Subject: take-out robots for our 250 to 480 tonne presses

We build horizontal injection moulding machines and want to deliver them with a three-axis servo take-out robot. We expect to need 500 a year. Our moulds have hot runners, so only the moulding has to be removed.

The robot reaches into the open mould from above, takes the part off the moving half, lifts it out, carries it sideways and lays it flat. At the pick, the gripper's mounting face is 350 to 800 mm in front of the fixed platen's edge and up to 800 mm below its top. The conveyor is 1500 mm to the side. Part and gripper together weigh 10 kg, with their centre of mass within 80 mm of the gripper's mounting face. Gripping time apart, the mould may wait 2 s for the robot. It should repeat within 0.1 mm.

It stands on the fixed platen, on six M16 threads: two rows 290 mm apart, each of three at 50 mm pitch along the machine. Their middle is 95 mm behind the platen's mould-side edge. Parked, the robot may be 1350 mm deep along the machine, 3100 mm long across it and 1700 mm high, and weigh 300 kg.

Our grippers have four M6 screws on 64 x 40 mm and two 5 mm pins 40 mm apart, and need two vacuum and two compressed-air lines. Each press leaves 220 V single phase, 2.59 kW, and air at 0.5 to 0.6 MPa. Signals follow Euromap 67, and the stop function must reach PL d. If power fails the arm must not fall; if air fails the gripper must keep its angle.

Our machines go to many countries, so local fitters must be able to replace wearing parts with hand tools, with the robot in place.

We take it that you have a machine builder's usual means: machining, sheet-metal, welding, coating and assembly shops, and suppliers of castings, forgings, plastics, extrusions, gears, electronics, and standard drive and pneumatic components.

# The design

**1. What the brief means for each axis**

The parked tool must stay clear above the platen, so the wrist pin starts 182 mm above it. Reaching 800 mm down then takes a drop of about 980 mm. I give the lift 1100 mm, the crosswise axis 700 and the traverse 1700.

While the lift speeds up, I let the payload load the tool with 220 N. That is 10 kg at 9.8 + 12.2 m/s². It is also the worst case for the wrist, because the load's centre lies 134 mm from the pin: 220 × 0.134 = 29 Nm.

**2. A ram that draws back from the mould**

A fixed beam over the mould, with the arm running along it, would always hang at least 800 mm in front of the platen, in the way of the mould crane. I let the whole beam slide instead. Parked, the tool face stands 217 mm in front of the platen's edge; extended, 917 mm.

The ram is a 60 × 100 × 5 tube on two size 20 rails. At full reach its nose is 772 mm beyond the front blocks. With all 71 kg (estimated) taken at the nose, the tube bends 697 × 772³ / (3 × 210 000 × 1.8 million) = 0.3 mm. This sag is taught in with the position.

**3. An arm in two stages, to stay under 1700 mm**

A one-piece arm must still be held by the head's upper block at the bottom of its stroke. That block's top is at 846 mm, so the parked arm would reach 846 + 980 = 1826 mm. That is too high.

Two stages of 550 mm each stop at 1495 mm. A 20 mm belt loops over two rollers on the first stage. One strand is clamped to the head and the other to the second stage, which therefore moves twice as far without a motor of its own.

The second stage is a 50 × 60 extrusion with 6 mm walls on the faces that the crosswise axis loads.

**4. A cantilever beam with long gussets**

A leg at the free end would stand where the conveyor goes, so the 200 × 100 × 8 beam is carried from the platen alone. About 123 kg travels along it, out to 1731 mm from the foot's middle.

- Held only at the pedestal, the beam would sag 1207 × 1558³ / (3 × 210 000 × 7.3 million) = 1 mm.
- The side plates therefore run out as gussets to 1180 mm. The free 551 mm then bends 0.04 mm.
- Tipping over the foot's edge, the moving mass pulls each of the three rear bolts with 1207 × 1556 / (3 × 320) = 2 kN. The frame's weight and the extended ram roughly double that, which is still light work for M16: about 4 kN against a proof load of 91 kN in class 8.8.

Two size 25 rails, 140 mm apart, take the ram's overhang.

**5. Drives: needed against available**

| Axis | Drive | Rated / peak | Needed |
|---|---|---|---|
| Traverse | 1000 W, 9:1, belt | 803 / 2408 N | 123 kg at 6.5 m/s² uses the rated force |
| Crosswise | 750 W, 5:1, rack | 332 / 996 N | 71 kg at 4.7 m/s² uses the rated force |
| Lift | 1000 W, 9:1, belt, brake | 803 / 2408 N | 481 N to hold, 1011 N to speed up |

The lift figure counts the second stage and payload twice: 11 × 15.9 + 2 × 19 × 22 = 1011 N. It exceeds the rated force only during acceleration.

Both belts are HTD 8M and wrap a 28-tooth pulley between two 80 mm idlers. The belt runs 30 mm from the reducer's flange, at mid-shaft, where the shaft may carry 3200 N. To get there, the traverse reducer is sunk 8 mm into the carriage plate.

The crosswise axis has a rack because a belt would need two more idlers and a tensioner on a crowded carriage. The pinion's plate slides in slots, and a jack screw sets the mesh.

**6. A wrist that needs only two positions**

A fourth servo would add mass at the arm's end for nothing. A 50 mm air cylinder turns the tool through 90° by a link on a crank. The lever is 35 mm at both stops.

- Holding the tool upright at 0.5 MPa: 0.5 × 1963 × 0.035 = 34 Nm, against 29 needed.
- Two shock absorbers are the stops. At 0.6 MPa the piston pushes with 1178 N over the last 13.4 mm, while the absorber takes its 12 mm stroke. With 0.9 J from the load's swing at 180°/s, that makes 1178 × 0.0134 + 0.9 = 17 J, and each absorber is rated for 20.
- Pilot check valves trap the air if the supply fails.

**7. Cables, air and stopping**

Three cable chains follow the traverse, the ram and the arm. Five valves and two ejectors ride on the arm head, which keeps the gripper lines short. For the gripper, two 6 mm vacuum tubes and two 4 mm air tubes run down inside the second stage, beside the wrist cylinder's own lines.

Two stop channels lead to a safety relay. The drives first stop under power; 0.5 s later the contactor and the drives' safe-torque-off inputs drop. Separate relays for "arm up" and "outside" work the press's mould-area-free contact.

**Making 500 a year**

- *Pedestal, beam and ram:* laser-cut S235 plate and sawn tube, welded. Rail seats are milled after welding, because the heat distorts them.
- *Covers, trays and box walls:* DC01 sheet, laser-cut and folded, with clinch nuts where the sheet is too thin to tap.
- *Carriage, head and wrist plates:* 6061-T6, mostly laser-cut, with fits made on the mill. Thick or stepped pieces are milled from solid.
- *Arm stages:* 6063-T6 extrusions, sawn, drilled and tapped.
- *End caps:* 1000 a year in ABS justify an injection mould; walls are 2.5 mm with 1° draft.
- *Box lid:* a large, shallow ABS shell, vacuum-formed over one male tool.
- *Pinion and rack:* C45 with induction-hardened teeth.
- *Bought:* motors, reducers, guides, belts, chains, bearings, pneumatics and control units.

**Putting it together**

1. Weld, straighten, mill and coat the frame; fit rails, end block, belt holder and chain tray.
2. Build the carriage with its belt laid round the open wheels, lower it onto the blocks and clamp the belt.
3. Build the ram with rails, rack and saddle; dowel and bolt it on; set the pinion's mesh.
4. Build the lift drive on the bench, screw it into the head plate and bolt the head to the ram's nose.
5. Lower the arm into its blocks, thread and tension the lift belt, then fit the doubling belt.
6. Add wrist, valves, control box, chains and cables; covers go on last.

For service, a new traverse belt is spliced to the old one and drawn through. Screws tension both drive belts, and eccentric bushes the doubling belt.

**Check against the brief**

- *Pick range 350 to 800 mm:* met, 217 to 917, which leaves 133 mm to draw back at the nearest pick.
- *800 mm below the platen's top:* met, 917.
- *1500 mm sideways:* met, 1700.
- *10 kg, 80 mm from the face:* met by calculation at the wrist, 34 Nm against 29, and at the lift, 1011 N of 2408; the whole arm is to be load-tested.
- *2 s in the mould:* to be tested. Two lifts of 0.60 s and two 100 mm moves of 0.29 s make 1.8 s.
- *0.1 mm repeatability:* to be tested. With the arm down, 47 N from a crosswise start bends the second stage about 0.6 mm, so the controller lets the arm settle before it grips; the moves above leave 2 − 1.8 = 0.2 s for that. How long the swing takes to die down to 0.1 mm is still to be worked out; if longer, the second stage must be stiffer.
- *Size:* met. Parked it is about 2740 × 1220 × 1495 mm, against 3100 × 1350 × 1700; at full traverse the chain's bend reaches about 35 mm past the beam's cap.
- *300 kg:* to be confirmed by weighing. 280 kg is specified, from my estimate link by link, still without the clamp and the hydraulic shock absorbers named below.
- *Platen and gripper patterns, gripper lines:* met. The foot has two rows of three holes, 290 mm apart at 50 mm pitch, their middle 95 mm behind the edge; the tool plate has four M6 threads on 64 × 40 mm and two 5 mm holes 40 mm apart; two vacuum and two air lines reach the wrist.
- *Euromap 67:* connector and relays are fitted; the signals are to be tested on a press.
- *Supply:* to be tested. 2.59 kW at 220 V is specified, but the motors add up to 2.75 kW, so the controller runs no more than two axes at a time: at the shafts, at most 1000 W for the traverse and 1011 × 1.244 = 1258 W for the lift as it speeds up, 2258 W in all. Whether losses and the 24 V supply fit into the other 332 W is to be calculated; if not, these two axes must run one after the other.
- *PL d:* to be calculated to ISO 13849-1, with failure rates, diagnostic coverage and common causes, and to be tested on the complete stop circuit.
- *Power or air failure:* brake and check valves are fitted; holding is to be tested. Holding after a belt breaks is missed: the brake cannot hold the arm if the lift belt breaks, nor the second stage if the doubling belt breaks. Before release, a spring-closed clamp between the two stages must hold 1.5 × 481 = 722 N at every stop, whichever belt breaks, because the weights are estimates and it adds its own; its room and its weight on the lift are to be worked out.
- *Wearing parts changed in place:* to be tested with a fitter, belts first.

The end buffers absorb only a slow overrun; from full speed the switches and drives must stop the axis, and if they fail, a safe stop at the end is missed. Before release, hydraulic shock absorbers that take full speed and the motor's push must replace them on all three axes; their seats and the spare stroke they cost are to be worked out. The model has neither these shock absorbers nor the clamp between the arm's stages.

Two more weak spots stay open. Traverse and crosswise have no holding brake; if a calculation shows that they can drift with the drives off, their motors need brakes. A moulding that hangs more than 182 mm below the tool's centre does not clear the level of the platen's top. Please tell me how far your largest one hangs: the pedestal can be made up to 917 − 800 = 117 mm taller, less the stroke that the lift's new shock absorbers cost. The full 117 mm clears 299 mm, but the two longer lifts then take about 0.1 s of the 0.2 s left for settling; beyond that the lift needs a longer stroke.

design.py (build123d, millimetres) builds the pieces and their assembly, and ends with product, the parts list, where each made piece names the folder of its shop programs. Its other words: bodies: what moves as one, the first standing still; joins: how the copies of a body hold; joints: a tree, each at 0 in the pose drawn; stops: copies that meet at the end of a range; loops: pins that close a linkage; couples: gears, screws, belts and cables; followers: pushed along until they touch; cables: drawn only; order: each copy with the way it comes from, and how far; show: about six seconds of the product at work; stands: false if it is held, hung or bolted down; mounted: what a wall, door or bench holds; edge: stands at a table's edge; yearly: how many are made in a year; spec: the ratings, loads, sizes and flows of such a product; drives: what moves each axis; tools: tool points with their payload. Part 1 of 5:

FILE: design.py
"""Three-axis servo take-out robot for injection moulding machines, with a telescopic arm and an air wrist.

The ram runs along x (mould at -x), the traverse beam along y (free end at -y). All axes stand at home.
"""
from functools import cache
from math import acos, atan2, ceil, copysign, cos, degrees, floor, pi, radians, sin, sqrt, tan

from build123d import *


X, Y, Z = Vector(1, 0, 0), Vector(0, 1, 0), Vector(0, 0, 1)
CUT = Mode.SUBTRACT

# ---- Strokes and ratings
TRAVERSE, CROSSWISE, LIFT, FLIP = 1700, 700, 550, 90  # the second stage doubles the lift
MOTOR_RPM, BIG_TORQUE, SMALL_TORQUE, BIG_RATIO, SMALL_RATIO = 3000, 3.18, 2.39, 9, 5

# ---- Metric screws: pitch, clearance hole, counterbore and its depth (ISO 261, ISO 273, DIN 974)
PITCH = {3: 0.5, 4: 0.7, 5: 0.8, 6: 1, 8: 1.25, 10: 1.5}
CLEAR = {3: 3.4, 4: 4.5, 5: 5.5, 6: 6.6, 8: 9}
CLINCH_HOLE, CLINCH_BODY, CLINCH_H, CLINCH_SHANK = {4: 5.4, 5: 6.4}, {4: 7.9, 5: 8.7}, 2, 0.9  # self-clinching nuts
COUNTERBORE, SINK = {5: 9.5, 6: 11, 8: 14}, {5: 5.5, 6: 6.5, 8: 8.5}
COVER_T, SHEET_T, BRACKET_T, CORNER_GAP, CORNER_RELIEF = 1.5, 2, 3, 0.8, 0.5
EDGE_BREAK = 0.3  # brushed on at the bench, where sheet or plate is too large for the tumbler and a hand meets it
PRESS, SLIP, BUSH_PRESS, PLAY, LINK_PLAY = 0.02, 0.01, 0.04, 0.05, 0.03
DOWEL, DOWEL_L = 8, 20  # half in each piece: pressed into the one, a slip fit in the other
SLOT_PLAY = (1, 0.03)  # along and across the slot that takes the second of two dowels far apart

# ---- Ball guides, low series 25 and 20: rail, block, and the block's square of screws
G25 = dict(w=23, h=18, seat=9, hole=7, bore=11, top=33, under=7, block_w=48, block_l=83, square=35, m=6, deep=9)
G20 = dict(w=20, h=15.5, seat=7, hole=6, bore=9.5, top=28, under=6, block_w=42, block_l=69, square=32, m=5, deep=7)
RAIL_PITCH = 60
SEAT_SHOULDER = 3  # each rail is pushed against a milled shoulder

# ---- Pedestal and traverse beam
FOOT_W, FOOT_L, FOOT_T, FOOT_HOLE = 180, 350, 20, 19
FOOT_HOLES = [(x, y) for x in (-50, 0, 50) for y in (-145, 145)]  # for M16 bolts into the platen, pitches
PEDESTAL_W, SIDE_T, RIB_T = 160, 8, 6
TOE_Y, HEEL_TOP_Y, KNEE, GUSSET_TIP = 173, 80, (-200, 90), (-1180, 298)
GUSSET_HOLES, GUSSET_HOLE, GUSSET_THREAD = [(-745, 316), (-330, 316)], 40, (-760, 230)
WEB_YS, RIB_YS = (-20, 66), (-555, -1055)
RATING_PLATE, RATING_AT = (84, 68, 0.8), (72, 92)
BEAM_W, BEAM_H, BEAM_WALL, BEAM_R, BEAM_Y = 200, 100, 8, 12, (-2125, 195)
BEAM_TOP = 475
BEAM_Z = BEAM_TOP - BEAM_H
SEAT_W, SEAT_T, SEAT_Y = 30, 5, (-2040, 90)  # bars that are welded on and then milled
RAIL_Z, RAIL_XS, RAIL_Y, RAIL_L = BEAM_TOP + SEAT_T, (-70, 70), -2035, 2120
CAP_LAP, CAP_L, CAP_WALL, CAP_DRAFT, CAP_LEAN, CAP_STEP = 38, 142, 2.5, 1, 17, 24
CAP_FILLET = CAP_WALL / 2  # inside its corners; outside, one wall more
CAP_FLUTES, CAP_FLUTE_PITCH = [(-31, 17), (33, 9)], 31  # middle and length of the lower and the upper row
CAP_SCREWS, CAP_SEAT, CAP_SEAT_D = [(-50, -18), (50, -18)], 2.8, 11  # from below
FLAG, FLAG_X, FLAG_YS, FLAG_SCREWS = (12, 350, 10), -36, (-51, -1805), (-150, 150)  # safe zones over the mould and outside
DOG_L, DOG_SCREWS, LIMIT_Z, HOME_DOG_Y, FAR_DOG_Y = 44, (-12, 12), 450, 129, -1776  # work the traverse's overrun switch

# ---- Timing belts, HTD 8M, and their wheels
BELT_PITCH, BELT_BACK, BELT_TOOTH = 8, 2.2, 3.4
PULLEY_TEETH, PULLEY_D, PULLEY_L = 28, 70, 37
GROOVE_R, GROOVE_DEPTH, GROOVE_TIP_R, GROOVE_D = 2.63, 3.6, 1, 5.2  # the pulley's groove H8M (ISO 13050), and the width of a jaw's
PULLEY_R = PULLEY_TEETH * BELT_PITCH / (2 * pi)
IDLER_D, IDLER_W, ROLLER_D, ROLLER_W, FLANGE_RISE = 80, 34, 46, 24, 2.5  # the high-flex cord bears a back idler of 80
TRAVERSE_SPREAD, LIFT_SPREAD = 80, 47  # from the pulley to each idler, along the belt
BELT_BITE = 0.5  # the belt is tensioned round its idlers; its straight run is drawn this far into them
BEARING_BORE, BEARING_D, BEARING_W, BEARING_LIP, RING_T = 12, 28, 8, 2, 3  # bearing 6001
BEARING_SEAT = BEARING_D - 0.015  # N7, for a turning outer ring
SLEEVE_L = IDLER_W - 2 * (BEARING_LIP + BEARING_W)
AXLE_L, AXLE_HEAD, AXLE_THREAD, AXLE_SINK = 52, (16, 3), 14, (17, 5)
WASHER_D, WASHER_T = 30, 3
JAW_W, JAW_L, JAW_T = 50, 48, 7.4
JAW_SCREWS = [(u, v) for u in (-20, 20) for v in (-16, 16)]
BELT_X, BELT_Z, BELT_W, BELT_TAIL, JAW_YS = 37, 507, 25, 4, (-2074, 182)
TRAVERSE_TEETH = (JAW_YS[1] - JAW_YS[0] + JAW_L) // BELT_PITCH + BELT_TAIL
HOLDER_T, HOLDER_H, HOLDER_SCREWS = 40, 60, [(-24, y) for y in (-8.5, 8.5)]
CARRIER_T, CARRIER_GAP, JACK_X, CARRIER_LOCKS = 30, 6, -7, [(-21, z) for z in (-10, 10)]  # the tensioner
END_BLOCK_X, END_BLOCK_L, END_BLOCK_H = (-10, 85), 40, 50
END_BLOCK_Y = JAW_YS[1] - JAW_L / 2 - CARRIER_GAP - END_BLOCK_L / 2
END_BLOCK_SLOT, END_BLOCK_FLOOR = (BELT_X - 2, BELT_X + 12), BELT_Z - BELT_W / 2 - 2 - BEAM_TOP
END_BLOCK_SCREWS = [(x, y) for x in (0, 58) for y in (-10, 10)]
BUFFER_BLOCK_W, BUFFER_BLOCK_Y, BUFFER_BLOCK_SCREWS = 35, -2070, [(x, 4) for x in (-10, 10)]
BUFFER_D, BUFFER_L, ARM_BUFFER_L, HOME_BUFFER_L, BUFFER_STUD, BUFFER_LOCK_L = 26, 22, 45, 15, 10, 40

# ---- Cable chains: height, bend, links' details and end screws; six joints of 30 degrees make the bend
CHAIN_H, CHAIN_BEND, BEND_JOINTS, CHAIN_PIN, CHAIN_FOOT = 35, 30, 6, 16, 40
CHAIN_WALL, CHAIN_BAR, CHAIN_EYE, CHAIN_SCREWS = 3, 3.5, 26, [(21.5, -12), (33.5, 12)]

# ---- Chain tray, cable entry and air supply
TRAY_Y, TRAY_W, TRAY_Z, TRAY_WALL, TRAY_LIP, TRAY_NOSE = (-1995, -460), 180, 316, 124, 21, 60
TRAY_WINDOW, TRAY_WINDOW_H = (-1873, -1769), 41
TRAY_SCREW_YS, TRAY_SCREW_Z = [-1762 + 393 * k for k in range(4)], 427
ENTRY_L, ENTRY_R, ENTRY_MOUTH, ENTRY_SCREWS, ENTRY_SCREW_Z = 405, 12, 33, (-790, -530), 13
MAINS_AT, MAINS_THREAD, PENDANT_AT, PENDANT_THREAD, SOCKET_DEPTH = (70, 22), 20, (130, 23), 25, 16  # no plug fits another's socket
PRESS_AT, PRESS_FLANGE, PRESS_FIXING, PRESS_CUTOUT = (115, 74), (102, 57, 5), (92, 42), (74, 48.4)  # Euromap 67, housing size 32A
AIR_INLET, AIR_INLET_D, AIR_THREAD, AIR_PITCH = (22, 45), 18, 13.2, 1.337  # G1/4 (ISO 228)
TRAY_EARTH, ENTRY_EARTH, BEAM_EARTH, BOND_WINDOW = (85, -520), (35, 90), (-640, 410), 24  # each on a bare, masked pad
REGULATOR_AT, REGULATOR_SCREWS, REGULATOR_NECK, REGULATOR_W = (143, 27, 403), (-32, 32), 36, 50
TRAVERSE_CHAIN_AT = (167, -1130, TRAY_Z + SHEET_T + CHAIN_H / 2)

# ---- Servo motors (80 flange) and planetary reducers
MOTOR_W, MOTOR_FLANGE, MOTOR_PILOT, MOTOR_PCD, MOTOR_SHAFT = 80, 8, 70, 90, (19, 35)
ENCODER_L, ADAPTER_T, PLUG, PLUGS_FROM_TOP = 36, 14, (14, 26, 22), (19, 58)
TRAVERSE_MOTOR_L, CROSSWISE_MOTOR_L, LIFT_MOTOR_L = 165, 144, 200
BIG = dict(flange=90, thick=12, pilot=80, rise=5, pcd=100, m=6, body=86, length=82, shaft=22, shoulder=12, out=48, key=6)
SMALL = dict(flange=62, thick=10, pilot=50, rise=3, pcd=70, m=5, body=60, length=110, shaft=16, shoulder=5, out=35, key=5)

# ---- Carriage
SPACER_W, SPACER_T, PLATE_T, PLATE_X, PLATE_Y = 45, 12, 20, (-110, 211), (-255, 92)
PLATE_Z = RAIL_Z + G25["top"] + SPACER_T
DECK_Z = PLATE_Z + PLATE_T
BLOCK_YS, BLOCK_SINK, SPACER_Y, STRIKER_L, STRIKER_H, WING_X = (-198, 25), 9, (PLATE_Y[0], 84), 12, 25, 196
BUFFER_AT = (RAIL_XS[1], (RAIL_Z + G25["h"] + PLATE_Z) / 2)
TRAVERSE_DRIVE, REDUCER_SINK = (-2, -131), 8  # sunk, so that the belt runs near its bearing
TRAVERSE_IDLERS = [(BELT_X + BELT_BITE - IDLER_D / 2, TRAVERSE_DRIVE[1] + s * TRAVERSE_SPREAD) for s in (-1, 1)]
CARRIAGE_COVER_Z, CARRIAGE_COVER_REAR, CARRIAGE_COVER_R = (523, 680), -88, 22
ARROWS, ARROW_TIP, ARROW_PITCH, ARROW_Z = 7, -64, 40, 600
COVER_SCREW_XS, COVER_SCREW_Y, COVER_SCREW_Z, COVER_NOTCH = (-79, 73, 185), -138, 532, (-51, -3)
SENSOR_W, SENSOR_L, SENSOR_SCREWS, SENSOR_GAP = 18, 36, [(-5, 26), (5, 26)], 2
SENSOR_TIP_Z, LIMIT_TIP_X = BEAM_TOP + FLAG[2] + SENSOR_GAP, -BEAM_W / 2 - FLAG[2] - SENSOR_GAP
SENSOR_BRACKET_SCREWS, REAR_BRACKET_SCREWS, RAM_LIMIT_XS = (-37, -17), (-100, -60), (-134, 147)  # the last: the ram's overrun switches
HANGER_X, HANGER_Y, HANGER_SCREWS = (123, 211), (-325, -72), [(108, y) for y in (-232, -185, -105)]
CABLE_DROP, CABLE_DROP_D = (95, -145), 36  # motor leads go down through the deck
SADDLE_T, SADDLE_X, SADDLE_Y, SADDLE_WAIST, SADDLE_FINGER = 15, (-110, 118), (-95, 33), (-60, 60, -80), (-84, -74, -110)
SADDLE_SCREWS, SADDLE_DOWELS = [(x, y) for x in (-95, 100) for y in (-85, 24)], [(-70, 24), (80, -85)]
SHELF_X, SHELF_Y, SHELF_T = (-12, 140), (36, 260), 12
SHELF_SCREWS = [(x, y) for x in (5, 120) for y in (50, 79)]
BOX_SCREWS = [(x, y) for x in (12, 110) for y in (120, 232)]

# ---- Ram, rack and pinion
RAM_Y, RAM_W, RAM_H, RAM_WALL, RAM_R, RAM_X = -31, 60, 100, 5, 10, (-137, 898)
RAM_Z = DECK_Z + SADDLE_T + G20["top"]
PAD_T, PAD_Y, PAD_RIB_END, TAIL_T = 6, (-45, 32), 845, 6
NOSE_T, NOSE_Y, NOSE_TONGUE = 12, -72, (-12, 532)  # the tongue carries the buffer and lets the arm's bottom plate pass
TUBE_Z = RAM_Z + PAD_T
RAM_HOLE, RAM_HOLE_X, RAM_HOLE_PITCH, RAM_HOLES = 50, 292, 154, 4
RAM_RAIL_YS, RAM_RAIL_X, RAM_RAIL_L, RAM_BLOCK_XS = (-22, 22), -120, 950, (-65, 80)
PAD_RIB = 2 * RAM_RAIL_YS[1] - G20["w"]
MODULE, PINION_TEETH, BACKLASH, PINION_HUB = 2, 36, 0.04, (30, 11)
PINION_R = MODULE * PINION_TEETH / 2
RACK_W, RACK_X, RACK_SCREW_XS, RACK_SCREW_Y = 20, (121, 894), [146 + 120 * k for k in range(7)], 8
RACK_Y, RACK_GAPS = RAM_Y - RAM_W / 2, range(-6, 117)  # counted from the gap that the pinion stands in
PINION_AT = (162, RACK_Y - (RACK_W - MODULE) - PINION_R)
CROSSWISE_FLANGE_Z, REDUCER_PLATE_T = 630, 12
POST, POST_Y, POST_SCREWS, POST_UPSTAND, JACK_GAP = (70, 25), -57.5, (-25, 25), 8, 2
MESH_SCREWS, MESH_PLAY, MESH_WASHER = (-25, 25), 3, (16, 8.4, 1.6)  # the pinion's plate slides in slots, which ISO 7089 washers bridge
STOP_X, STOP_L, STOP_W, STOP_H, STOP_SCOOP = 852, 42, 38, 58, (18, 20)
STOP_SCREWS, STOP_DOWELS = [(9, -10), (9, 10), (31, 0)], [(22, -11), (22, 11)]
RAM_BUFFER_Z = 547
CROSSWISE_CHAIN_AT = (284, 42, 579.5)
RAM_TRAY_X, RAM_TRAY_Y, RAM_TRAY_SCREWS = (150, 707), 13, [(165, 596), (225, 596), (248, 596)]
DUCT_X, DUCT_W, DUCT_SCREW_XS, DUCT_SCREW_Z, DUCT_EARTH = (-128, 178), 73, (-90, 30, 150), 655, (80, 15)

# ---- Control box; its own origin is the middle of its floor's upper face
BOX_W, BOX_L, BOX_H, BOX_R, BOX_FLOOR_T, RIM_W, BOX_RETURN = 290, 410, 263, 14, 4, 23, 45
BOX_AT = (127, 292, DECK_Z + SHELF_T + BOX_FLOOR_T)
VENT, VENT_FIRST, VENT_STEP, VENT_GRID = (26, 5), (-82, 188), (20.5, 25), (8, 5)
LID_WALL, LID_SKIRT, LID_H, LID_TOP, LID_CHANNEL = 2.5, 9, 80, (256, 326), (140, 6)
LID_SCREWS, LID_POCKET, LID_EDGE = [(x, y) for x in (-112, 112) for y in (-192, 192)], 14, 3.2
BOX_INLET, BOX_INLET_D, BOX_OUTLET, BOX_OUTLET_D = (40, -168), 50, (68, 21), 28  # cable ways
FAN_W, FAN_T, FAN_SQUARE, FAN_AT = 92, 25, 82.5, (-35, 170)
GRILLE_PITCH, GRILLE_SLOTS = 8, (38, 60, 72, 80, 84, 86, 84, 80, 72, 60, 38)  # their lengths fill the fan's round
EAR_L, EAR_T, TERMINAL_STEP, EARTH_STUD = 12, 3, 14, (30, -100)
UNITS = {  # middle and size of each unit on the floor
    "Drive controller": ((70, 50), (94, 216, 190)),
    "Power supply": ((-90, 85), (50, 150, 97)),
    "Contactor": ((-35, 122), (45, 76, 85)),
    "Breaker": ((-35, 16), (36, 76, 72)),
    "Braking resistor": ((5, 62), (20, 165, 40)),
    "Line filter": ((100, -122), (46, 70, 40)),
    "Safety relay": ((2, -97), (23, 99, 114)),
}
BOARD, BOARD_AT, BOARD_T, STANDOFF_L = (108, 140), (-68, -110), 1.6, 12
BOARD_PLUGS = {"supply": (47, 52), "safety": (47, 22), "pendant": (47, -29), "brake": (35, 35), "heat": (35, 22), "coil": (35, 6), "guard": (35, -31),
               "press": (-47, 22), "control": (0, 63), "field": (0, -62)}
BOARD_HOLES = [(x, y) for x in (-38, 38) for y in (-64, 64)]

# ---- Arm head; heights are taken from the lift pulley's axis
HEAD_T, HEAD_Y, HEAD_Z = 20, (-72, 70), (-225, 92)
HEAD_X = RAM_X[0] - NOSE_T - HEAD_T
LIFT_Z, LIFT_PULLEY_X, LIFT_IDLER_X, LIFT_BELT_Y, LIFT_BELT_W = 785, -78, -144, -31, 30
LIFT_BELT_X = LIFT_IDLER_X - IDLER_D / 2 + BELT_BITE
ARM_Y, LIFT_BLOCK_ZS = 24, (-130, 20)
HEAD_SCREWS, HEAD_DOWELS = [(RAM_Y + y, z) for y in (-14, 14) for z in (-170, -112)], [(RAM_Y, z) for z in (-180, -103)]
IDLER_STACK = 2 * (RING_T + BEARING_W) + SLEEVE_L
LIFT_FLANGE_Y = LIFT_BELT_Y + IDLER_STACK / 2 + REDUCER_PLATE_T
HEAD_WINDOW_Z, HEAD_POCKET, HEAD_POCKET_Y, HEAD_POCKET_Z, HEAD_POCKET_R = -93, 6, -63, -80, 6
HEAD_SEAT_X = HEAD_X + HEAD_T - HEAD_POCKET
LIFT_PLATE_END, LIFT_PLATE_SCREWS, IDLER_CHEEK, IDLER_CHEEK_SCREWS = -27.5, (-66, 0, 66), (24, 10, 140), (-62, 62)
HEAD_STOP_T, HEAD_STOP_SCREWS = 8, [((HEAD_T - HEAD_POCKET) / 2, y) for y in (-60, 12, 52)]
LIFT_COVER_Y, LIFT_COVER_Z, LIFT_COVER_SCREWS = (-78, 72), (-83, 93), (-47, -22)
LIFT_COVER_TOP_SCREWS = (-40, 35)
VALVE_PLATE_Z, VALVE_PLATE_L, VALVE_PLATE_SCREWS, VALVE_WAY, VALVE_WAY_D = (-205, 29), 168, (-185, -120, -55), (100, -92), 28
MANIFOLD, MANIFOLD_AT, EJECTOR, EJECTOR_AT = (96, 84, 44), (182, -140), (18, 72, 44), [(160, -30), (195, -30)]
LIFT_CHAIN_AT = (-157.5, 97, 800)
ARM_SENSOR_AT = (-188, -215)  # reads the flag of the raised arm

# ---- Telescopic arm
STAGE1, STAGE1_Z, STAGE1_PORTS = (30, 60), (595, 1427), (-25, 25)
STAGE1_X = HEAD_X - G25["top"] - STAGE1[0] / 2
LIFT_RAIL_Z, LIFT_RAIL_L, STAGE_RAIL_Z, STAGE_RAIL_L = 597, 828, 596, 800
STAGE_END_H, STAGE_END_BACK, END_PLATE_T, END_PLATE_SCREW = 56, 33, 12, (-5, -54)
STAGE_END_ZS = (STAGE1_Z[0] - STAGE_END_H / 2, STAGE1_Z[1] + STAGE_END_H / 2)
ANCHOR_GAP, ANCHOR_LUG, ANCHOR_SCREWS = 6, 26, (-14, 14)  # the lift belt's tensioner
JAW_RISE = (STAGE_END_H - JAW_L) // 2  # the upper jaw stands as high as it can, to leave the arm's buffer its travel
LIFT_JAW_ZS = (STAGE1_Z[0] - STAGE_END_H + ANCHOR_GAP + ANCHOR_LUG + JAW_L // 2, STAGE_END_ZS[1] + JAW_RISE)
LIFT_TEETH = int(LIFT_JAW_ZS[1] - LIFT_JAW_ZS[0] + JAW_L) // BELT_PITCH
ARM_TOP = STAGE1_Z[1] + STAGE_END_H + END_PLATE_T
ROLLER_X, ROLLER_FACE_Y, DOUBLING_W, DOUBLING_T = -237, -45, 20, 1.5
ECCENTRIC_D, ECCENTRIC, ECCENTRIC_SEAT, TOMMY_HOLE = 18, 2, 23, 4.2  # the doubling belt's tensioners
DOUBLING_Y = ROLLER_FACE_Y - 1 - ROLLER_W / 2
ARM_BUFFER_AT = (-161, -39)
HOME_BUFFER_AT, ARM_FLAG, ARM_FLAG_Y, ARM_FLAG_SCREWS = (-159, 8), (48, 26), 23, (-7, 7)
ARM_COVER_X, ARM_COVER_Y, ARM_COVER_Z, ARM_COVER_RETURN, ARM_COVER_SCREWS = (-284, -196), -76, 522, 34, (-250, -206)
ARM_SLOT, ARM_SLOT_TOPS, ARM_SLOT_PITCH, ARM_SLOTS = (74, 5), (1306, 966), 20, 6
STAGE2, STAGE2_Z, STAGE2_WALLS, STAGE2_CORNER, STAGE_CAP_T = (50, 60), (498.5, 1386), (6, 3), 12, 6
STAGE2_PORTS, STAGE_BLOCK_ZS = [(x, y) for x in (-18, 18) for y in (-24, 24)], (1210, 1346)
STAGE2_X = STAGE1_X - STAGE1[0] / 2 - G20["top"] - STAGE2[0] / 2
TUBE_ENTRY_ZS, TUBE_ENTRY_D, CHAIN_ANGLE_Z, CHAIN_ANGLE_XS = (1110, 1150), 24, 1305, (-19, 19)
GRIP_Y, GRIP_L, GRIP_T, GRIP_SCREW_Y, GRIP_SCREWS = (-71, -33), 50, 11, -39, (-14, 14)  # clamps on the doubling belt
HEAD_GRIP_Y, HEAD_GRIP_Z, STAGE_GRIP_Z, STAGE_GRIP_T, GRIP_PLATE_T, BELT_PLATE_T = -59, 760, 1278, 10, 8, 5
GRIP_HEEL, GRIP_GROOVES, GRIP_DEPTH = DOUBLING_Y + DOUBLING_W / 2 + 3, [5 * k for k in range(-4, 5)], 2.2  # for HTD 5M teeth

# ---- Wrist, about its pin
WRIST_AT = (-258, ARM_Y, 182.5)
CRANK, LINK_L, LINK_T, LINK_W, LINK_PIN, CYLINDER_X = 35, 115, 8, 18, 8, 37  # at both stops the link stands nearly in line with the rod
FORK_W = LINK_T + 0.6  # the link keeps the thickness of its plate, which scatters by 0.35
CLEVIS_Z = -CRANK + sqrt(LINK_L**2 - (CYLINDER_X - CRANK) ** 2)
CLEVIS, CLEVIS_UP, ROD_M, ROD_THREAD = (20, 22), 24, 10, 15
CYLINDER_BORE, CYLINDER_STROKE, CYLINDER_W, CYLINDER_L, CYLINDER_SQUARE, ROD_D = 50, 75, 64, 115.5, 50, 20  # compact series CQ2, with a magnet
CYLINDER_COVER, CYLINDER_SINK, PISTON_L, CHECK_VALVE, AIR_MPA = 14, 8, 12, (14, 12), (0.5, 0.6)
WRIST_X, WRIST_W, WRIST_FLANGE_T, WRIST_SOCKET, SOCKET_R, SOCKET_PLAY, CHEEK_T = (-52, 76), 70, 16, 4, 4, 0.3, 10
WRIST_TOP = STAGE2_Z[0] - WRIST_AT[2]
CHEEK_SCREWS, CHEEK_PORTS = (-27, 42), [(-32, 170), (-32, 110)]
FLIP_FACE, FLIP_HUB, PIVOT_D, BUSH_D, BUSH_FLANGE, WAVE_GAP = 46, 14, 12, 16, (24, 2.2), 0.6
FLIP_EYE, FLIP_HEEL, CRANK_W = CRANK + 11, 4, 45
FLIP_Y = (BUSH_FLANGE[1] - WRIST_W / 2, WRIST_W / 2 - BUSH_FLANGE[1] - WAVE_GAP)  # a wave washer holds the block against one bush
FLIP_W, PIVOT_L = round(FLIP_Y[1] - FLIP_Y[0]), WRIST_W + 2 * CHEEK_T
DAMPER_M, DAMPER_PITCH, DAMPER_L, DAMPER_STROKE, DAMPER_NUT, DAMPER_ARM = 14, 1.5, 70, 12, (19, 6), 37
DAMPERS = [(-DAMPER_ARM, 0, FLIP_HUB), (DAMPER_ARM, 23.5, FLIP_HUB)]  # their noses are the stops at 0 and 90 degrees
STOP_PLATE_X, STOP_PLATE_Z, STOP_PLATE_T, STOP_PLATE_NOTCH, STOP_PLATE_SCREWS = (-49, 49), 52, 12, (25, 12), (-38, 18)
TOOL_PLATE, TOOL_SCREWS, TOOL_HOLES = (80, 56, 8), (-15, 15), [(u, v) for u in (-32, 32) for v in (-20, 20)]
TOOL_DOWEL, TOOL_DOWEL_L, TOOL_DOWELS, TOOL_LOCATORS = 5, 16, (-26, 26), (-20, 20)


# ======== Features
def span(size, middle=0):
    return middle - size / 2, middle + size / 2


def square(side, u=0, v=0):
    return [(u + a, v + b) for a in span(side) for b in span(side)]


def rail_holes(length):
    count = ceil(length / RAIL_PITCH)
    return [(length - (count - 1) * RAIL_PITCH) / 2 + k * RAIL_PITCH for k in range(count)]


def on_x(x, points):
    return [(x, y, z) for y, z in points]


def on_y(y, points):
    return [(x, y, z) for x, z in points]


def on_z(z, points):
    return [(x, y, z) for x, y in points]


def box(x, y, z, mode=Mode.ADD):
    with Locations((min(x), min(y), min(z))):
        Box(abs(x[1] - x[0]), abs(y[1] - y[0]), abs(z[1] - z[0]), align=Align.MIN, mode=mode)


def rods(points, way, d, length, mode=Mode.ADD):
    with Locations(*[Plane(Vector(p), z_dir=way) for p in points]):
        Cylinder(d / 2, length, align=(Align.CENTER, Align.CENTER, Align.MIN), mode=mode)


def holes(points, way, d, depth):
    rods(points, way, d, depth, CUT)


def tapped(points, way, m, depth):
    """Blind threads, drilled three pitches deeper."""
    holes(points, way, m, depth)
    holes(points, way, m - PITCH[m], depth + 3 * PITCH[m])


def counterbored(points, way, m, depth, sink=None):
    holes(points, way, CLEAR[m], depth)
    holes(points, way, COUNTERBORE[m], sink or SINK[m])


def countersunk(points, way, m, depth):
    """For the heads of ISO 10642."""
    holes(points, way, CLEAR[m], depth)
    with Locations(*[Plane(Vector(p), z_dir=way) for p in points]):
        Cone(1.12 * m, CLEAR[m] / 2, 1.12 * m - CLEAR[m] / 2, align=(Align.CENTER, Align.CENTER, Align.MIN), mode=CUT)


def sketch(plane, corners):
    """A closed outline; a corner's third number is its radius."""
    with BuildSketch(plane) as outline:
        Polygon(*[c[:2] for c in corners], align=None)
        for u, v, r in (c for c in corners if len(c) > 2):
            fillet(outline.vertices().sort_by_distance((u, v, 0))[0], r)
    return outline.sketch


def prism(plane, corners, depth, mode=Mode.ADD):
    extrude(sketch(plane, corners), amount=depth, dir=plane.z_dir, mode=mode)


def rectangle(u, v, r=None):
    return [(a, b, r) if r else (a, b) for a, b in ((u[0], v[0]), (u[1], v[0]), (u[1], v[1]), (u[0], v[1]))]


def slots(plane, points, size, angle, depth):
    with BuildSketch(plane) as field, Locations(*points):
        SlotOverall(*size, rotation=angle)
    extrude(field.sketch, amount=depth, mode=CUT)


def dowel_seats(plane, points, d, depth):
    """A reamed hole locates the piece; a slot that points at it clocks the piece."""
    first, second = map(Vector, points)
    holes([plane.from_local_coords(first)], plane.z_dir, d + SLIP, depth)
    slots(plane, [second], [d + play for play in SLOT_PLAY], degrees(atan2(second.Y - first.Y, second.X - first.X)), depth)


def turned(profile, mode=Mode.ADD):
    """A body of revolution about z, from (diameter, z) corners."""
    revolve(sketch(Plane.XZ, [(d / 2, z) for d, z in profile]), Axis.Z, mode=mode)


def folded(plane, line, t, depth):
    """Sheet to the left of a square-cornered line; a corner's third number is its inside radius, else one thickness."""
    ways = [(Vector(b[:2]) - Vector(a[:2])).normalized() for a, b in zip(line, line[1:])]
    near, far = [], []
    for k, corner in enumerate(line):
        before, after = ways[max(k - 1, 0)], ways[min(k, len(ways) - 1)]
        turn, r = round(before.cross(after).Z), corner[2] if len(corner) > 2 else t
        across = Vector(corner[:2]) + Z.cross(before + after if turn else after) * t
        near.append((*corner[:2], r + t * (turn > 0)) if turn else corner[:2])
        far.append((across.X, across.Y, r + t * (turn < 0)) if turn else (across.X, across.Y))
    prism(plane, near + far[::-1], depth)


def break_edges(part, t):
    """The cut edges on both faces of a sheet."""
    beside = {}
    for face in part.faces():
        for edge in face.edges():
            beside.setdefault(edge, []).append(face.normal_at(edge @ 0.5))
    square_edges = [edge for edge, normals in beside.items() if abs(normals[0].dot(normals[-1])) < 0.01]
    chamfer([edge for edge in square_edges if (edge.radius > CLEAR[8] if edge.is_closed else abs(edge.length - t) > 0.01)], EDGE_BREAK)


def at_x(x):
    """Sketch in y and z, extrude toward +x."""
    return Plane.YZ.offset(x)


def at_y(y):
    """Sketch in x and z, extrude toward -y."""
    return Plane.XZ.offset(-y)


def at_z(z):
    return Plane.XY.offset(z)


def frame(origin, x_dir, z_dir):
    return Plane(Vector(origin), x_dir=x_dir, z_dir=z_dir).location


def keyway(shaft, key):
    """How far a hub's keyway reaches from the axis (DIN 6885)."""
    return shaft / 2 + {5: 2.3, 6: 2.8}[key]


def via(body, point, way):
    """A point on a cable's way."""
    return [body, [round(v, 2) for v in Vector(point)], [round(v, 3) for v in Vector(way).normalized()]]


# ======== Cable chains
class Chain:
    """A chain from its fixed foot: so many straight links, the bend, and the run back to the moving end."""

    def __init__(self, name, pitch, width, links, straight, root, along, inward, on, to, rolls):
        self.name, self.pitch, self.width, self.links, self.straight = name, pitch, width, links, straight
        self.along, self.inward, self.on, self.to, self.rolls = along, inward, on, to, rolls
        self.pins, self.frames, heading = [Vector(root)], [], 0
        for k in range(links):
            heading += radians(self.bend(k, 0))
            way = along * cos(heading) + inward * sin(heading)
            self.frames.append(frame(self.pins[-1], way, inward * cos(heading) - along * sin(heading)))
            self.pins.append(self.pins[-1] + way * pitch)
        self.foot, self.end = frame(root, along, inward), frame(self.pins[-1], -along, -inward)
        reach = straight + rolls / (2 * pitch)
        self.hinges = range(floor(min(straight, reach)), ceil(max(straight, reach)) + BEND_JOINTS)

    def bend(self, pin, stroke):
        """The angle at a pin when the moving end has run so far; the bend rolls half that way."""
        first = self.straight + stroke / (2 * self.pitch) * (1 if self.rolls > 0 else -1)
        return CHAIN_BEND * (min(max(pin - first + 1, 0), 1) - min(max(pin - first + 1 - BEND_JOINTS, 0), 1))

    def body(self, link):
        return self.on if link < self.hinges[0] else f"{self.name} chain {min(link, self.hinges[-1])}".lower()

    def held(self, start, end):
        """The angles of the pins that stand still between two strokes; the two at the ends of the bend follow the loop."""
        return {self.body(k): self.bend(k, end) - self.bend(k, 0) for k in self.hinges if self.bend(k, start) == self.bend(k, end)}

    def screws(self, end):
        """The two screws of the foot or of the moving end: where their heads bear, and the way in."""
        place, side = (self.end, 1) if end else (self.foot, -1)
        return [(place * Pos(side * u, v, side * (CHAIN_H / 2 - CHAIN_BAR))).position for u, v in CHAIN_SCREWS], Plane(place).z_dir * side

    def lane(self, across, inward=0):
        """The way of one cable, from the foot through every link to the moving end."""
        marks = [(self.on, self.foot * Pos(-CHAIN_FOOT, 0, 0))]
        marks += [(self.body(k), place * Pos(self.pitch / 2, 0, 0)) for k, place in enumerate(self.frames)]
        marks += [(self.to, self.end * Pos(CHAIN_FOOT, 0, 0))]
        return [via(body, (place * Pos(0, across, inward)).position, Plane(place).x_dir) for body, place in marks]


TRAVERSE_CHAIN = Chain("Traverse", 44, 76, 33, 5, TRAVERSE_CHAIN_AT, -Y, Z, "frame", "carriage", TRAVERSE)
CROSSWISE_CHAIN = Chain("Crosswise", 30.5, 48, 32, 12, CROSSWISE_CHAIN_AT, X, Z, "carriage", "ram", -CROSSWISE)
LIFT_CHAIN = Chain("Lift", 28, 48, 28, 21, LIFT_CHAIN_AT, Z, -X, "ram", "second stage", -2 * LIFT)
CHAINS = [TRAVERSE_CHAIN, CROSSWISE_CHAIN, LIFT_CHAIN]


def chain_holes(chain, end, origin, t):
    """For the clinch nuts of a chain's foot or end, in a sheet whose origin lies there."""
    points, way = chain.screws(end)
    holes([p - Vector(origin) + way * CHAIN_BAR for p in points], way, CLINCH_HOLE[5], t)


# ======== Where the pieces stand
CAP_PLACES = [Pos(0, BEAM_Y[0] + CAP_LAP, BEAM_Z + BEAM_H / 2), Pos(0, BEAM_Y[1] - CAP_LAP, BEAM_Z + BEAM_H / 2) * Rot(0, 0, 180)]
HOLDER, CARRIER = Pos(BELT_X, JAW_YS[0], BEAM_TOP), Pos(BELT_X, JAW_YS[1], BELT_Z)
END_BLOCK, BUFFER_BLOCK = Pos(0, END_BLOCK_Y, BEAM_TOP), Pos(BUFFER_AT[0], BUFFER_BLOCK_Y, BEAM_TOP)
TRAY_AT = (BEAM_W / 2, 0, TRAY_Z)
HANGER_AT = (0, 0, PLATE_Z)
RAM_TRAY_AT = (0, 0, CROSSWISE_CHAIN_AT[2] - CHAIN_H / 2)
DUCT_AT = (0, RAM_Y + RAM_W / 2, CROSSWISE_CHAIN.pins[-1].Z - CHAIN_H / 2)
VALVE_PLATE_AT = (LIFT_CHAIN_AT[0] + CHAIN_H / 2, 0, LIFT_Z)
CHAIN_ANGLE_AT = (STAGE2_X, ARM_Y + STAGE2[1] / 2, CHAIN_ANGLE_Z)
TRAVERSE_UNIT = Pos(*TRAVERSE_DRIVE, DECK_Z - REDUCER_SINK)
CROSSWISE_UNIT = Pos(*PINION_AT, CROSSWISE_FLANGE_Z)
LIFT_UNIT = frame((LIFT_PULLEY_X, LIFT_FLANGE_Y, LIFT_Z), -X, Y)
IDLER_PLACES = [Pos(x, y, BELT_Z - IDLER_W / 2) for x, y in TRAVERSE_IDLERS]
IDLER_PLACES += [frame((LIFT_IDLER_X, LIFT_BELT_Y - IDLER_W / 2, LIFT_Z + z), X, Y) for z in span(2 * LIFT_SPREAD)]
ROLLER_PLACES = [frame((ROLLER_X, DOUBLING_Y + ROLLER_W / 2, z), X, -Y) for z in STAGE_END_ZS]
WHEEL_PLACES = [p * Pos(0, 0, w) * Rot(180, 0, 0) for places, w in ((IDLER_PLACES, IDLER_W), (ROLLER_PLACES, ROLLER_W)) for p in places]  # the lip keeps each on
ROLLER_LIP = ROLLER_W - BEARING_LIP - 2 * BEARING_W - RING_T
BEARING_PLACES = [p * Pos(0, 0, BEARING_LIP + z) for p in IDLER_PLACES for z in (0, BEARING_W + SLEEVE_L)]
BEARING_PLACES += [p * Pos(0, 0, BEARING_LIP + z) for p in ROLLER_PLACES for z in (0, BEARING_W + RING_T)]
RING_PLACES = [p * Pos(0, 0, IDLER_W - BEARING_LIP) for p in IDLER_PLACES] + [p * Pos(0, 0, BEARING_LIP - RING_T) for p in IDLER_PLACES[2:] + ROLLER_PLACES]
RING_PLACES += [p * Pos(0, 0, BEARING_LIP + BEARING_W) for p in ROLLER_PLACES]
AXLE_PLACES = [p * Pos(0, 0, BEARING_LIP) for p in IDLER_PLACES[:2]] + [p * Pos(0, 0, BEARING_LIP + 2 * BEARING_W + RING_T) * Rot(180, 0, 0) for p in ROLLER_PLACES]
AXLE_PLACES += [frame((LIFT_IDLER_X, LIFT_FLANGE_Y - AXLE_SINK[1], LIFT_Z + z), X, -Y) for z in span(2 * LIFT_SPREAD)]
AXLE_SEAT = AXLE_L + 1 - 2 * (BEARING_W + RING_T)
JAW_PLACES = [frame((BELT_X + BELT_BACK, y, BELT_Z), Z, X) for y in JAW_YS] + [frame((LIFT_BELT_X - BELT_BACK, LIFT_BELT_Y, z), Y, -X) for z in LIFT_JAW_ZS[::-1]]  # the last is the anchor
FLAG_PLACES = [*[Pos(FLAG_X, y, BEAM_TOP) for y in FLAG_YS], frame((-BEAM_W / 2, FAR_DOG_Y, LIMIT_Z), Z, -X)]
HOME_DOG = frame((-BEAM_W / 2, HOME_DOG_Y, LIMIT_Z), Z, -X)
SENSORS = {  # each looks along its own -y
    "outside": frame((FLAG_X, PLATE_Y[0] - BRACKET_T, SENSOR_TIP_Z), X, -Y),
    "mould": frame((FLAG_X, PLATE_Y[1] + BRACKET_T, SENSOR_TIP_Z), -X, Y),
    "traverse limit": frame((LIMIT_TIP_X, PLATE_Y[1] + BRACKET_T, LIMIT_Z), -Z, Y),
    "ram slow": frame((WING_X, RAM_Y + STOP_W / 2 + SENSOR_GAP, PLATE_Z + PLATE_T / 2), -Z, X),
    "ram out": frame((RAM_LIMIT_XS[1], RAM_Y - STOP_W / 2 - SENSOR_GAP, DECK_Z), -X, Z),
    "ram in": frame((RAM_LIMIT_XS[0], NOSE_Y - SENSOR_GAP, DECK_Z + SADDLE_T), -X, Z),
    "arm up": frame((ARM_SENSOR_AT[0], HEAD_Y[1], LIFT_Z + ARM_SENSOR_AT[1]), Z, Y),
}
BUFFER_PLACES = [frame((BUFFER_AT[0], y + s * END_BLOCK_L / 2, BUFFER_AT[1]), X, Y * s) for y, s in ((BUFFER_BLOCK_Y, 1), (END_BLOCK_Y, -1))]
BUFFER_PLACES += [frame((STOP_X, RAM_Y, RAM_BUFFER_Z), Y, -X), frame((RAM_X[0], RAM_Y, RAM_BUFFER_Z), Y, X)]
DOWEL_PLACES = [Pos(x, y, DECK_Z - DOWEL_L / 2) for x, y in SADDLE_DOWELS] + [Pos(STOP_X + x, RAM_Y + y, RAM_Z - DOWEL_L / 2) for x, y in STOP_DOWELS]
DOWEL_PLACES += [frame((HEAD_X + HEAD_T - DOWEL_L / 2, y, LIFT_Z + z), Y, X) for y, z in HEAD_DOWELS]
HEAD_GRIP_X, STAGE_GRIP_X = ROLLER_X + ROLLER_D / 2 + DOUBLING_T, ROLLER_X - ROLLER_D / 2
WRIST = Pos(WRIST_AT)
CYLINDER_PLACE = WRIST * Pos(CYLINDER_X, 0, WRIST_TOP - WRIST_FLANGE_T)
HOSE_FITTING_PLACES = [Pos(REGULATOR_AT) * frame((0, s * REGULATOR_W / 2, -30), X, Y * s) for s in (-1, 1)]


def placed(place, points):
    return [(place * Pos(*p)).position for p in points]


def sensor_points(name, height=0, origin=(0, 0, 0)):
    """A switch's two screws, so high over its seat, from a piece's origin."""
    return [p - Vector(origin) for p in placed(SENSORS[name], on_z(height, SENSOR_SCREWS))]


# ======== Pedestal and traverse beam
@cache
def make_foot(brushed=True):
    with BuildPart() as part:
        prism(at_z(0), rectangle(span(FOOT_W), span(FOOT_L), 3), FOOT_T)
        holes(on_z(0, FOOT_HOLES), Z, FOOT_HOLE, FOOT_T)
        if brushed:
            break_edges(part, FOOT_T)
    return part.part


@cache
def make_side_plate(brushed=True):
    with BuildPart() as part:
        prism(at_x(0), [(-TOE_Y, FOOT_T), (TOE_Y, FOOT_T), (HEEL_TOP_Y, BEAM_Z), (GUSSET_TIP[0], BEAM_Z), (*GUSSET_TIP, 25), (*KNEE, 35)], SIDE_T)
        holes(on_x(0, GUSSET_HOLES), X, GUSSET_HOLE, SIDE_T)
        holes(on_x(0, [GUSSET_THREAD]), X, 5, SIDE_T)
        if brushed:
            break_edges(part, SIDE_T)
    return part.part


def cross_plate(bottom):
    """A plate between the side plates, hanging from the beam; its upper corners clear the weld beads."""
    (a, b), c = span(PEDESTAL_W - 2 * SIDE_T), 10
    with BuildPart() as part:
        prism(at_y(RIB_T / 2), [(a, bottom - BEAM_Z), (b, bottom - BEAM_Z), (b, -c), (b - c, 0), (a + c, 0), (a, -c)], RIB_T)
    return part.part


def gusset_edge(y):
    return ceil(KNEE[1] + (y - KNEE[0]) * (GUSSET_TIP[1] - KNEE[1]) / (GUSSET_TIP[0] - KNEE[0])) + 1


@cache
def make_web():
    return cross_plate(FOOT_T)


@cache
def make_inner_rib():
    return cross_plate(gusset_edge(RIB_YS[0]))


@cache
def make_outer_rib():
    return cross_plate(gusset_edge(RIB_YS[1]))


@cache
def make_rating_plate():
    with BuildPart() as part:
        prism(at_x(0), rectangle(span(RATING_PLATE[0]), span(RATING_PLATE[1]), 3), RATING_PLATE[2])
    return part.part


@cache
def make_traverse_beam():
    with BuildPart() as part:
        with BuildSketch(at_y(BEAM_Y[1])), Locations((0, BEAM_H / 2)):
            RectangleRounded(BEAM_W, BEAM_H, BEAM_R)
            RectangleRounded(BEAM_W - 2 * BEAM_WALL, BEAM_H - 2 * BEAM_WALL, BEAM_R - BEAM_WALL, mode=CUT)
        extrude(amount=BEAM_Y[1] - BEAM_Y[0])
        holes([(x, RAIL_Y + y, BEAM_H) for x in RAIL_XS for y in rail_holes(RAIL_L)], -Z, 6, BEAM_WALL)
        for place, points in ((HOLDER, HOLDER_SCREWS), (BUFFER_BLOCK, BUFFER_BLOCK_SCREWS), (END_BLOCK, END_BLOCK_SCREWS)):
            holes(placed(place, on_z(-BEAM_Z, points)), -Z, 8, BEAM_WALL)
        for place, screws_y in (*[(flag, FLAG_SCREWS) for flag in FLAG_PLACES], (HOME_DOG, DOG_SCREWS)):
            holes(placed(Pos(0, 0, -BEAM_Z) * place, [(0, y, 0) for y in screws_y]), -Plane(place).z_dir, 4, BEAM_WALL)
        holes([(BEAM_W / 2, BEAM_EARTH[0], BEAM_EARTH[1] - BEAM_Z)], -X, 5, BEAM_WALL)
        holes([(BEAM_W / 2, y, TRAY_SCREW_Z - BEAM_Z) for y in TRAY_SCREW_YS], -X, 6, BEAM_WALL)
        holes([(BEAM_W / 2, REGULATOR_AT[1] + y, REGULATOR_AT[2] + 20 - BEAM_Z) for y in REGULATOR_SCREWS], -X, 5, BEAM_WALL)
        holes([(x, (place * Pos(x, y)).position.Y, 0) for place in CAP_PLACES for x, y in CAP_SCREWS], Z, 5, BEAM_WALL)
    return part.part


@cache
def make_rail_seat():
    """Both are milled in one set-up on the welded beam, and tapped together with its wall."""
    with BuildPart() as part:
        box(span(SEAT_W), SEAT_Y, (0, SEAT_T))
        box((-SEAT_W / 2, -G25["w"] / 2), SEAT_Y, (SEAT_T, SEAT_T + SEAT_SHOULDER))
        holes([(0, RAIL_Y + y, SEAT_T) for y in rail_holes(RAIL_L)], -Z, 6, SEAT_T)
    return part.part


CAP_NOSE = frame((0, -CAP_L, 0), X, (0, -cos(radians(CAP_LEAN)), -sin(radians(CAP_LEAN))))
CAP_AXIS = Axis(CAP_NOSE)


def cap_body(wall):
    """The cap's outside, or with a wall its hollow: a drafted sleeve, a bevelled nose that leans out at the top, and a raised band."""
    slope, lean = tan(radians(CAP_DRAFT)), cos(radians(CAP_LEAN))
    grow = 2 * (CAP_WALL - wall + 0.4 + CAP_LAP * slope)
    w, h, r, past = BEAM_W + grow, BEAM_H + grow, BEAM_R + CAP_WALL - wall, 2 * bool(wall)
    taper, nose, blend = 2 * slope * CAP_L, Plane(CAP_NOSE), CAP_FILLET + CAP_WALL - wall
    rings = [(at_y(past), w + 2 * past * slope, h + 2 * past * slope, r, 0)]
    for back, less_w, less_h, drop in ((20 + wall * 0.3, 0, 0, 0), (9 + wall * 0.5, 7, 8, 1.5), (wall, 24, 24, 5)):
        rings.append((nose.offset(-back), w - taper - less_w + wall * bool(less_w) * 0.4, (h - taper - less_h + wall * bool(less_h) * 0.4) / lean, r, -drop - back * tan(radians(CAP_LEAN))))
    sections = []
    for plane, wide, high, radius, shift in rings:
        with BuildSketch(plane) as ring, Locations((0, shift)):
            RectangleRounded(wide, high, radius)
        sections.append(ring.sketch)
    band = []
    for out, wide, high, radius in ((-wall - 4, 150 - wall, 84 - wall, 10), (4 - wall, 118 - wall, 74 - wall, 4)):
        with BuildSketch(nose.offset(out)) as ring, Locations((0, -5 + out * tan(radians(CAP_LEAN)))):
            RectangleRounded(wide, high, radius)
        band.append(ring.sketch)
    with BuildPart() as raised:
        loft(band, ruled=True)
        fillet(raised.faces().sort_by(CAP_AXIS)[-1].edges(), blend)
    with BuildPart() as part:
        loft(sections, ruled=True)
        fillet([edge for edge in part.edges() if any(ring.distance_to(edge @ 0.5) < 0.01 for ring in sections[1:])], blend)
        add(raised.part)
        if not wall:
            fillet(part.edges(Select.NEW), CAP_FILLET)
    return part.part


def cap_recesses(wall):
    """The badge field and the flutes below and above it; with a wall, the plastic behind the field."""
    nose = Plane(CAP_NOSE)
    with BuildPart() as part:
        with BuildSketch(nose.offset(1.5 - wall)), Locations((0, 3)):
            RectangleRounded(102 + 2 * wall, 38 + 2 * wall, 6 + wall)
        extrude(amount=8, dir=-Y)
        if not wall:
            fillet(part.faces().sort_by(CAP_AXIS)[0].edges(), CAP_FILLET)
        for middle, length in () if wall else CAP_FLUTES:
            with BuildSketch(nose.offset(3)), Locations((0, middle)), GridLocations(CAP_FLUTE_PITCH, 0, 3, 1):
                SlotOverall(length, 3, rotation=90)
            extrude(amount=4, dir=-Y)
    return part.part


def cap_mouth():
    """All that lies behind the cap's stepped rim."""
    with BuildPart() as part:
        prism(at_x(-150), [(0, -100), (60, -100), (60, 100), (-CAP_STEP, 100), (-CAP_STEP, 32), (0, 14)], 300)
    return part.part


@cache
def cap_hollow():
    with BuildPart() as part:
        add(cap_body(CAP_WALL))
        add(cap_recesses(CAP_WALL), mode=CUT)
        fillet(part.faces().sort_by(CAP_AXIS)[-1].inner_wires()[0].edges(), CAP_FILLET)
        for x, _ in CAP_SCREWS:  # pads that bear on the beam's underside
            box(span(12, x), (-CAP_LAP - 30, 3), (-BEAM_H / 2 - 3, -BEAM_H / 2), CUT)
    return part.part


@cache
def make_end_cap():
    with BuildPart() as part:
        add(cap_body(0))
        for room in (cap_hollow(), cap_recesses(0), cap_mouth()):
            add(room, mode=CUT)
        holes(on_z(-BEAM_H / 2, CAP_SCREWS), -Z, CLEAR[5], 5)
        holes(on_z(-BEAM_H / 2 - CAP_SEAT, CAP_SCREWS), -Z, CAP_SEAT_D, 2)
    return part.part

def flag(length, screws_y):
    with BuildPart() as part:
        box(span(FLAG[0]), span(length), (0, FLAG[2]))
        countersunk([(0, y, FLAG[2]) for y in screws_y], -Z, 4, FLAG[2])
    return part.part


@cache
def make_zone_flag():
    return flag(FLAG[1], FLAG_SCREWS)


@cache
def make_home_dog():
    return flag(DOG_L, DOG_SCREWS)


@cache
def make_belt_holder():
    """Anchors the traverse belt at the free end."""
    with BuildPart() as part:
        box((-HOLDER_T, 0), span(JAW_L), (0, HOLDER_H))
        counterbored(on_z(HOLDER_H, HOLDER_SCREWS), -Z, 8, HOLDER_H)
        tapped([(0, y, BELT_Z - BEAM_TOP + z) for z, y in JAW_SCREWS], -X, 5, 12)
    return part.part


@cache
def make_buffer_block():
    """A set screw with a nut locks the buffer's stud from behind."""
    with BuildPart() as part:
        box(span(BUFFER_BLOCK_W), span(END_BLOCK_L), (0, END_BLOCK_H))
        holes(on_z(END_BLOCK_H, BUFFER_BLOCK_SCREWS), -Z, CLEAR[8], END_BLOCK_H)
        holes([(0, END_BLOCK_L / 2, BUFFER_AT[1] - BEAM_TOP)], -Y, 8, END_BLOCK_L)
    return part.part


@cache
def make_end_block():
    """Carries the other buffer and the belt's tensioner, over the pedestal."""
    with BuildPart() as part:
        box(END_BLOCK_X, span(END_BLOCK_L), (0, END_BLOCK_H))
        box(END_BLOCK_SLOT, span(END_BLOCK_L), (END_BLOCK_FLOOR, END_BLOCK_H), CUT)
        holes(on_z(END_BLOCK_H, END_BLOCK_SCREWS), -Z, CLEAR[8], END_BLOCK_H)
        tapped([(BELT_X + x, END_BLOCK_L / 2, BELT_Z + z - BEAM_TOP) for x, z in CARRIER_LOCKS], -Y, 5, 16)
        tapped([(BUFFER_AT[0], -END_BLOCK_L / 2, BUFFER_AT[1] - BEAM_TOP)], Y, 8, 12)
    return part.part


@cache
def make_belt_carrier():
    """A jack screw pushes it off the end block to tension the belt; two screws on the jack's other side balance the belt and lock it."""
    with BuildPart() as part:
        box((-CARRIER_T, 0), span(JAW_L), span(JAW_W))
        tapped([(0, y, z) for z, y in JAW_SCREWS], -X, 5, 12)
        counterbored(on_y(JAW_L / 2, CARRIER_LOCKS), -Y, 5, JAW_L)
        holes([(JACK_X, JAW_L / 2, 0)], -Y, CLEAR[8], JAW_L / 2)
        holes([(JACK_X, 0, 0)], -Y, 8, JAW_L / 2)
    return part.part


def jaw_grooves(length):
    """Six of them take the teeth of an HTD 8M belt."""
    with BuildSketch() as grooves, GridLocations(0, BELT_PITCH, 1, JAW_L // BELT_PITCH):
        SlotOverall(length, GROOVE_D)
    extrude(grooves.sketch, amount=BELT_TOOTH, mode=CUT)


@cache
def make_belt_jaw():
    with BuildPart() as part:
        box(span(JAW_W), span(JAW_L), (0, JAW_T))
        jaw_grooves(JAW_W + 2 * GROOVE_D)
        holes(on_z(JAW_T, JAW_SCREWS), -Z, CLEAR[5], JAW_T)
    return part.part


@cache
def make_chain_tray(brushed=True):
    (y0, y1), t = TRAY_Y, SHEET_T
    with BuildPart() as part:
        folded(at_y(y1), [(0, TRAY_WALL), (0, 0), (TRAY_W, 0), (TRAY_W, TRAY_LIP)], t, y1 - y0)
        prism(at_x(0), [(y0, TRAY_WALL), (y0, TRAY_WALL - TRAY_NOSE), (y0 + TRAY_NOSE, TRAY_WALL)], t, CUT)
        box((0, 10), TRAY_WINDOW, (0, TRAY_WINDOW_H), CUT)  # the lifting sling passes here
        holes([(0, y, TRAY_SCREW_Z - TRAY_Z) for y in TRAY_SCREW_YS], X, CLEAR[6], t)
        holes([(TRAY_W, y, ENTRY_SCREW_Z) for y in ENTRY_SCREWS], -X, CLINCH_HOLE[4], t)
        holes([(*TRAY_EARTH, 0)], Z, 5, t)
        holes([(0, BEAM_EARTH[0], BEAM_EARTH[1] - TRAY_Z)], X, BOND_WINDOW, t)
        chain_holes(TRAVERSE_CHAIN, False, TRAY_AT, t)
        if brushed:
            break_edges(part, t)
    return part.part


PRESS_SCREWS = [(x, z) for x in span(PRESS_FIXING[0], PRESS_AT[0]) for z in span(PRESS_FIXING[1], PRESS_AT[1])]


@cache
def make_entry_cover(brushed=True):
    t, r, x0, x1 = COVER_T, ENTRY_R, SHEET_T + 0.5, TRAY_W + COVER_T
    y0, y1 = TRAY_Y[1] - ENTRY_L, TRAY_Y[1] + t + 0.5
    with BuildPart() as part:
        folded(at_x(x0), [(y1, 1), (y1, TRAY_WALL, r), (y0, TRAY_WALL), (y0, ENTRY_MOUTH)], t, x1 - r - t - CORNER_RELIEF - x0)
        folded(at_y(y1 - r - t - CORNER_RELIEF), [(x1, 1), (x1, TRAY_WALL, r), (x0, TRAY_WALL)], t, y1 - y0 - r - 3 * t - 2 * CORNER_RELIEF)
        side = (1, TRAY_WALL - r - t - 1)  # the flanges run on to close the upright corners
        box((TRAY_W, x1), (y0 + t + CORNER_GAP, y1), side)
        box((x0, TRAY_W - CORNER_GAP), (y1 - t, y1), side)
        box((x0, x1), (y0, y0 + t), (ENTRY_MOUTH, side[1]))
        box((3 * SHEET_T, 22), (y0, y0 + t), (SHEET_T, ENTRY_MOUTH))  # a leg that stands on the tray
        holes([(x1, y, ENTRY_SCREW_Z) for y in ENTRY_SCREWS], -X, CLEAR[4], t)
        for at, thread in ((MAINS_AT, MAINS_THREAD), (PENDANT_AT, PENDANT_THREAD)):
            holes(on_y(y1, [at]), -Y, thread + 0.4, t)
        prism(at_y(y1), rectangle(*map(span, PRESS_CUTOUT, PRESS_AT), 2), t, CUT)
        holes(on_y(y1, PRESS_SCREWS), -Y, CLINCH_HOLE[4], t)
        holes(on_y(y1, [ENTRY_EARTH]), -Y, 5, t)
        holes(on_y(y1, [AIR_INLET]), -Y, AIR_INLET_D, t)
        if brushed:
            break_edges(part, t)
    return part.part


@cache
def make_regulator_bracket():
    wall = BEAM_W / 2 - REGULATOR_AT[0]
    with BuildPart() as part:
        folded(at_y(42), [(wall, 30), (wall, 0), (REGULATOR_W / 2, 0)], SHEET_T, 84)
        holes([(0, 0, 0)], Z, REGULATOR_NECK + 0.5, SHEET_T)
        holes([(wall, y, 20) for y in REGULATOR_SCREWS], X, CLEAR[5], SHEET_T)
    return part.part


# ======== Belt wheels
@cache
def make_drive_pulley():
    """The idlers' flanges guide the belt onto it."""
    with BuildPart() as part:
        with BuildSketch() as section:
            Circle(PULLEY_D / 2)
            with PolarLocations(PULLEY_D / 2 - GROOVE_DEPTH + GROOVE_R, PULLEY_TEETH):
                Circle(GROOVE_R, mode=CUT)
            fillet([corner for corner in section.vertices() if abs(Vector(corner).length - PULLEY_D / 2) < 0.01], GROOVE_TIP_R)
        extrude(amount=-PULLEY_L)
        holes([(0, 0, 0)], -Z, BIG["shaft"], PULLEY_L)
        box((0, keyway(BIG["shaft"], BIG["key"])), span(BIG["key"]), (-PULLEY_L, 0), CUT)
    return part.part


def flanged_wheel(d, width, belt, lip=BEARING_LIP):
    """Both bearings are pressed in from one end, the first against a lip."""
    rim, t = d + 2 * FLANGE_RISE, (width - belt - 1) / 2
    with BuildPart() as part:
        turned([(BEARING_D - 3, 0), (rim, 0), (rim, t), (d, t), (d, width - t), (rim, width - t), (rim, width),
                (BEARING_D + 1, width), (BEARING_SEAT, width - 0.5), (BEARING_SEAT, lip), (BEARING_D - 3, lip)])
    return part.part


@cache
def make_traverse_idler():
    return flanged_wheel(IDLER_D, IDLER_W, BELT_W)


@cache
def make_lift_idler():
    return flanged_wheel(IDLER_D, IDLER_W, LIFT_BELT_W)


@cache
def make_doubling_roller():
    return flanged_wheel(ROLLER_D, ROLLER_W, DOUBLING_W, ROLLER_LIP)


def ring(outer, inner, length):
    with BuildPart() as part:
        turned([(inner, 0), (outer, 0), (outer, length), (inner, length)])
    return part.part


@cache
def make_bearing_sleeve():
    return ring(AXLE_HEAD[0], BEARING_BORE + 0.2, SLEEVE_L)


@cache
def make_spacer_ring():
    return ring(AXLE_HEAD[0], BEARING_BORE + 0.2, RING_T)


@cache
def make_shaft_washer():
    return ring(WASHER_D, CLEAR[6], WASHER_T)


@cache
def make_axle_washer():
    return ring(AXLE_HEAD[0], CLEAR[5], WASHER_T)
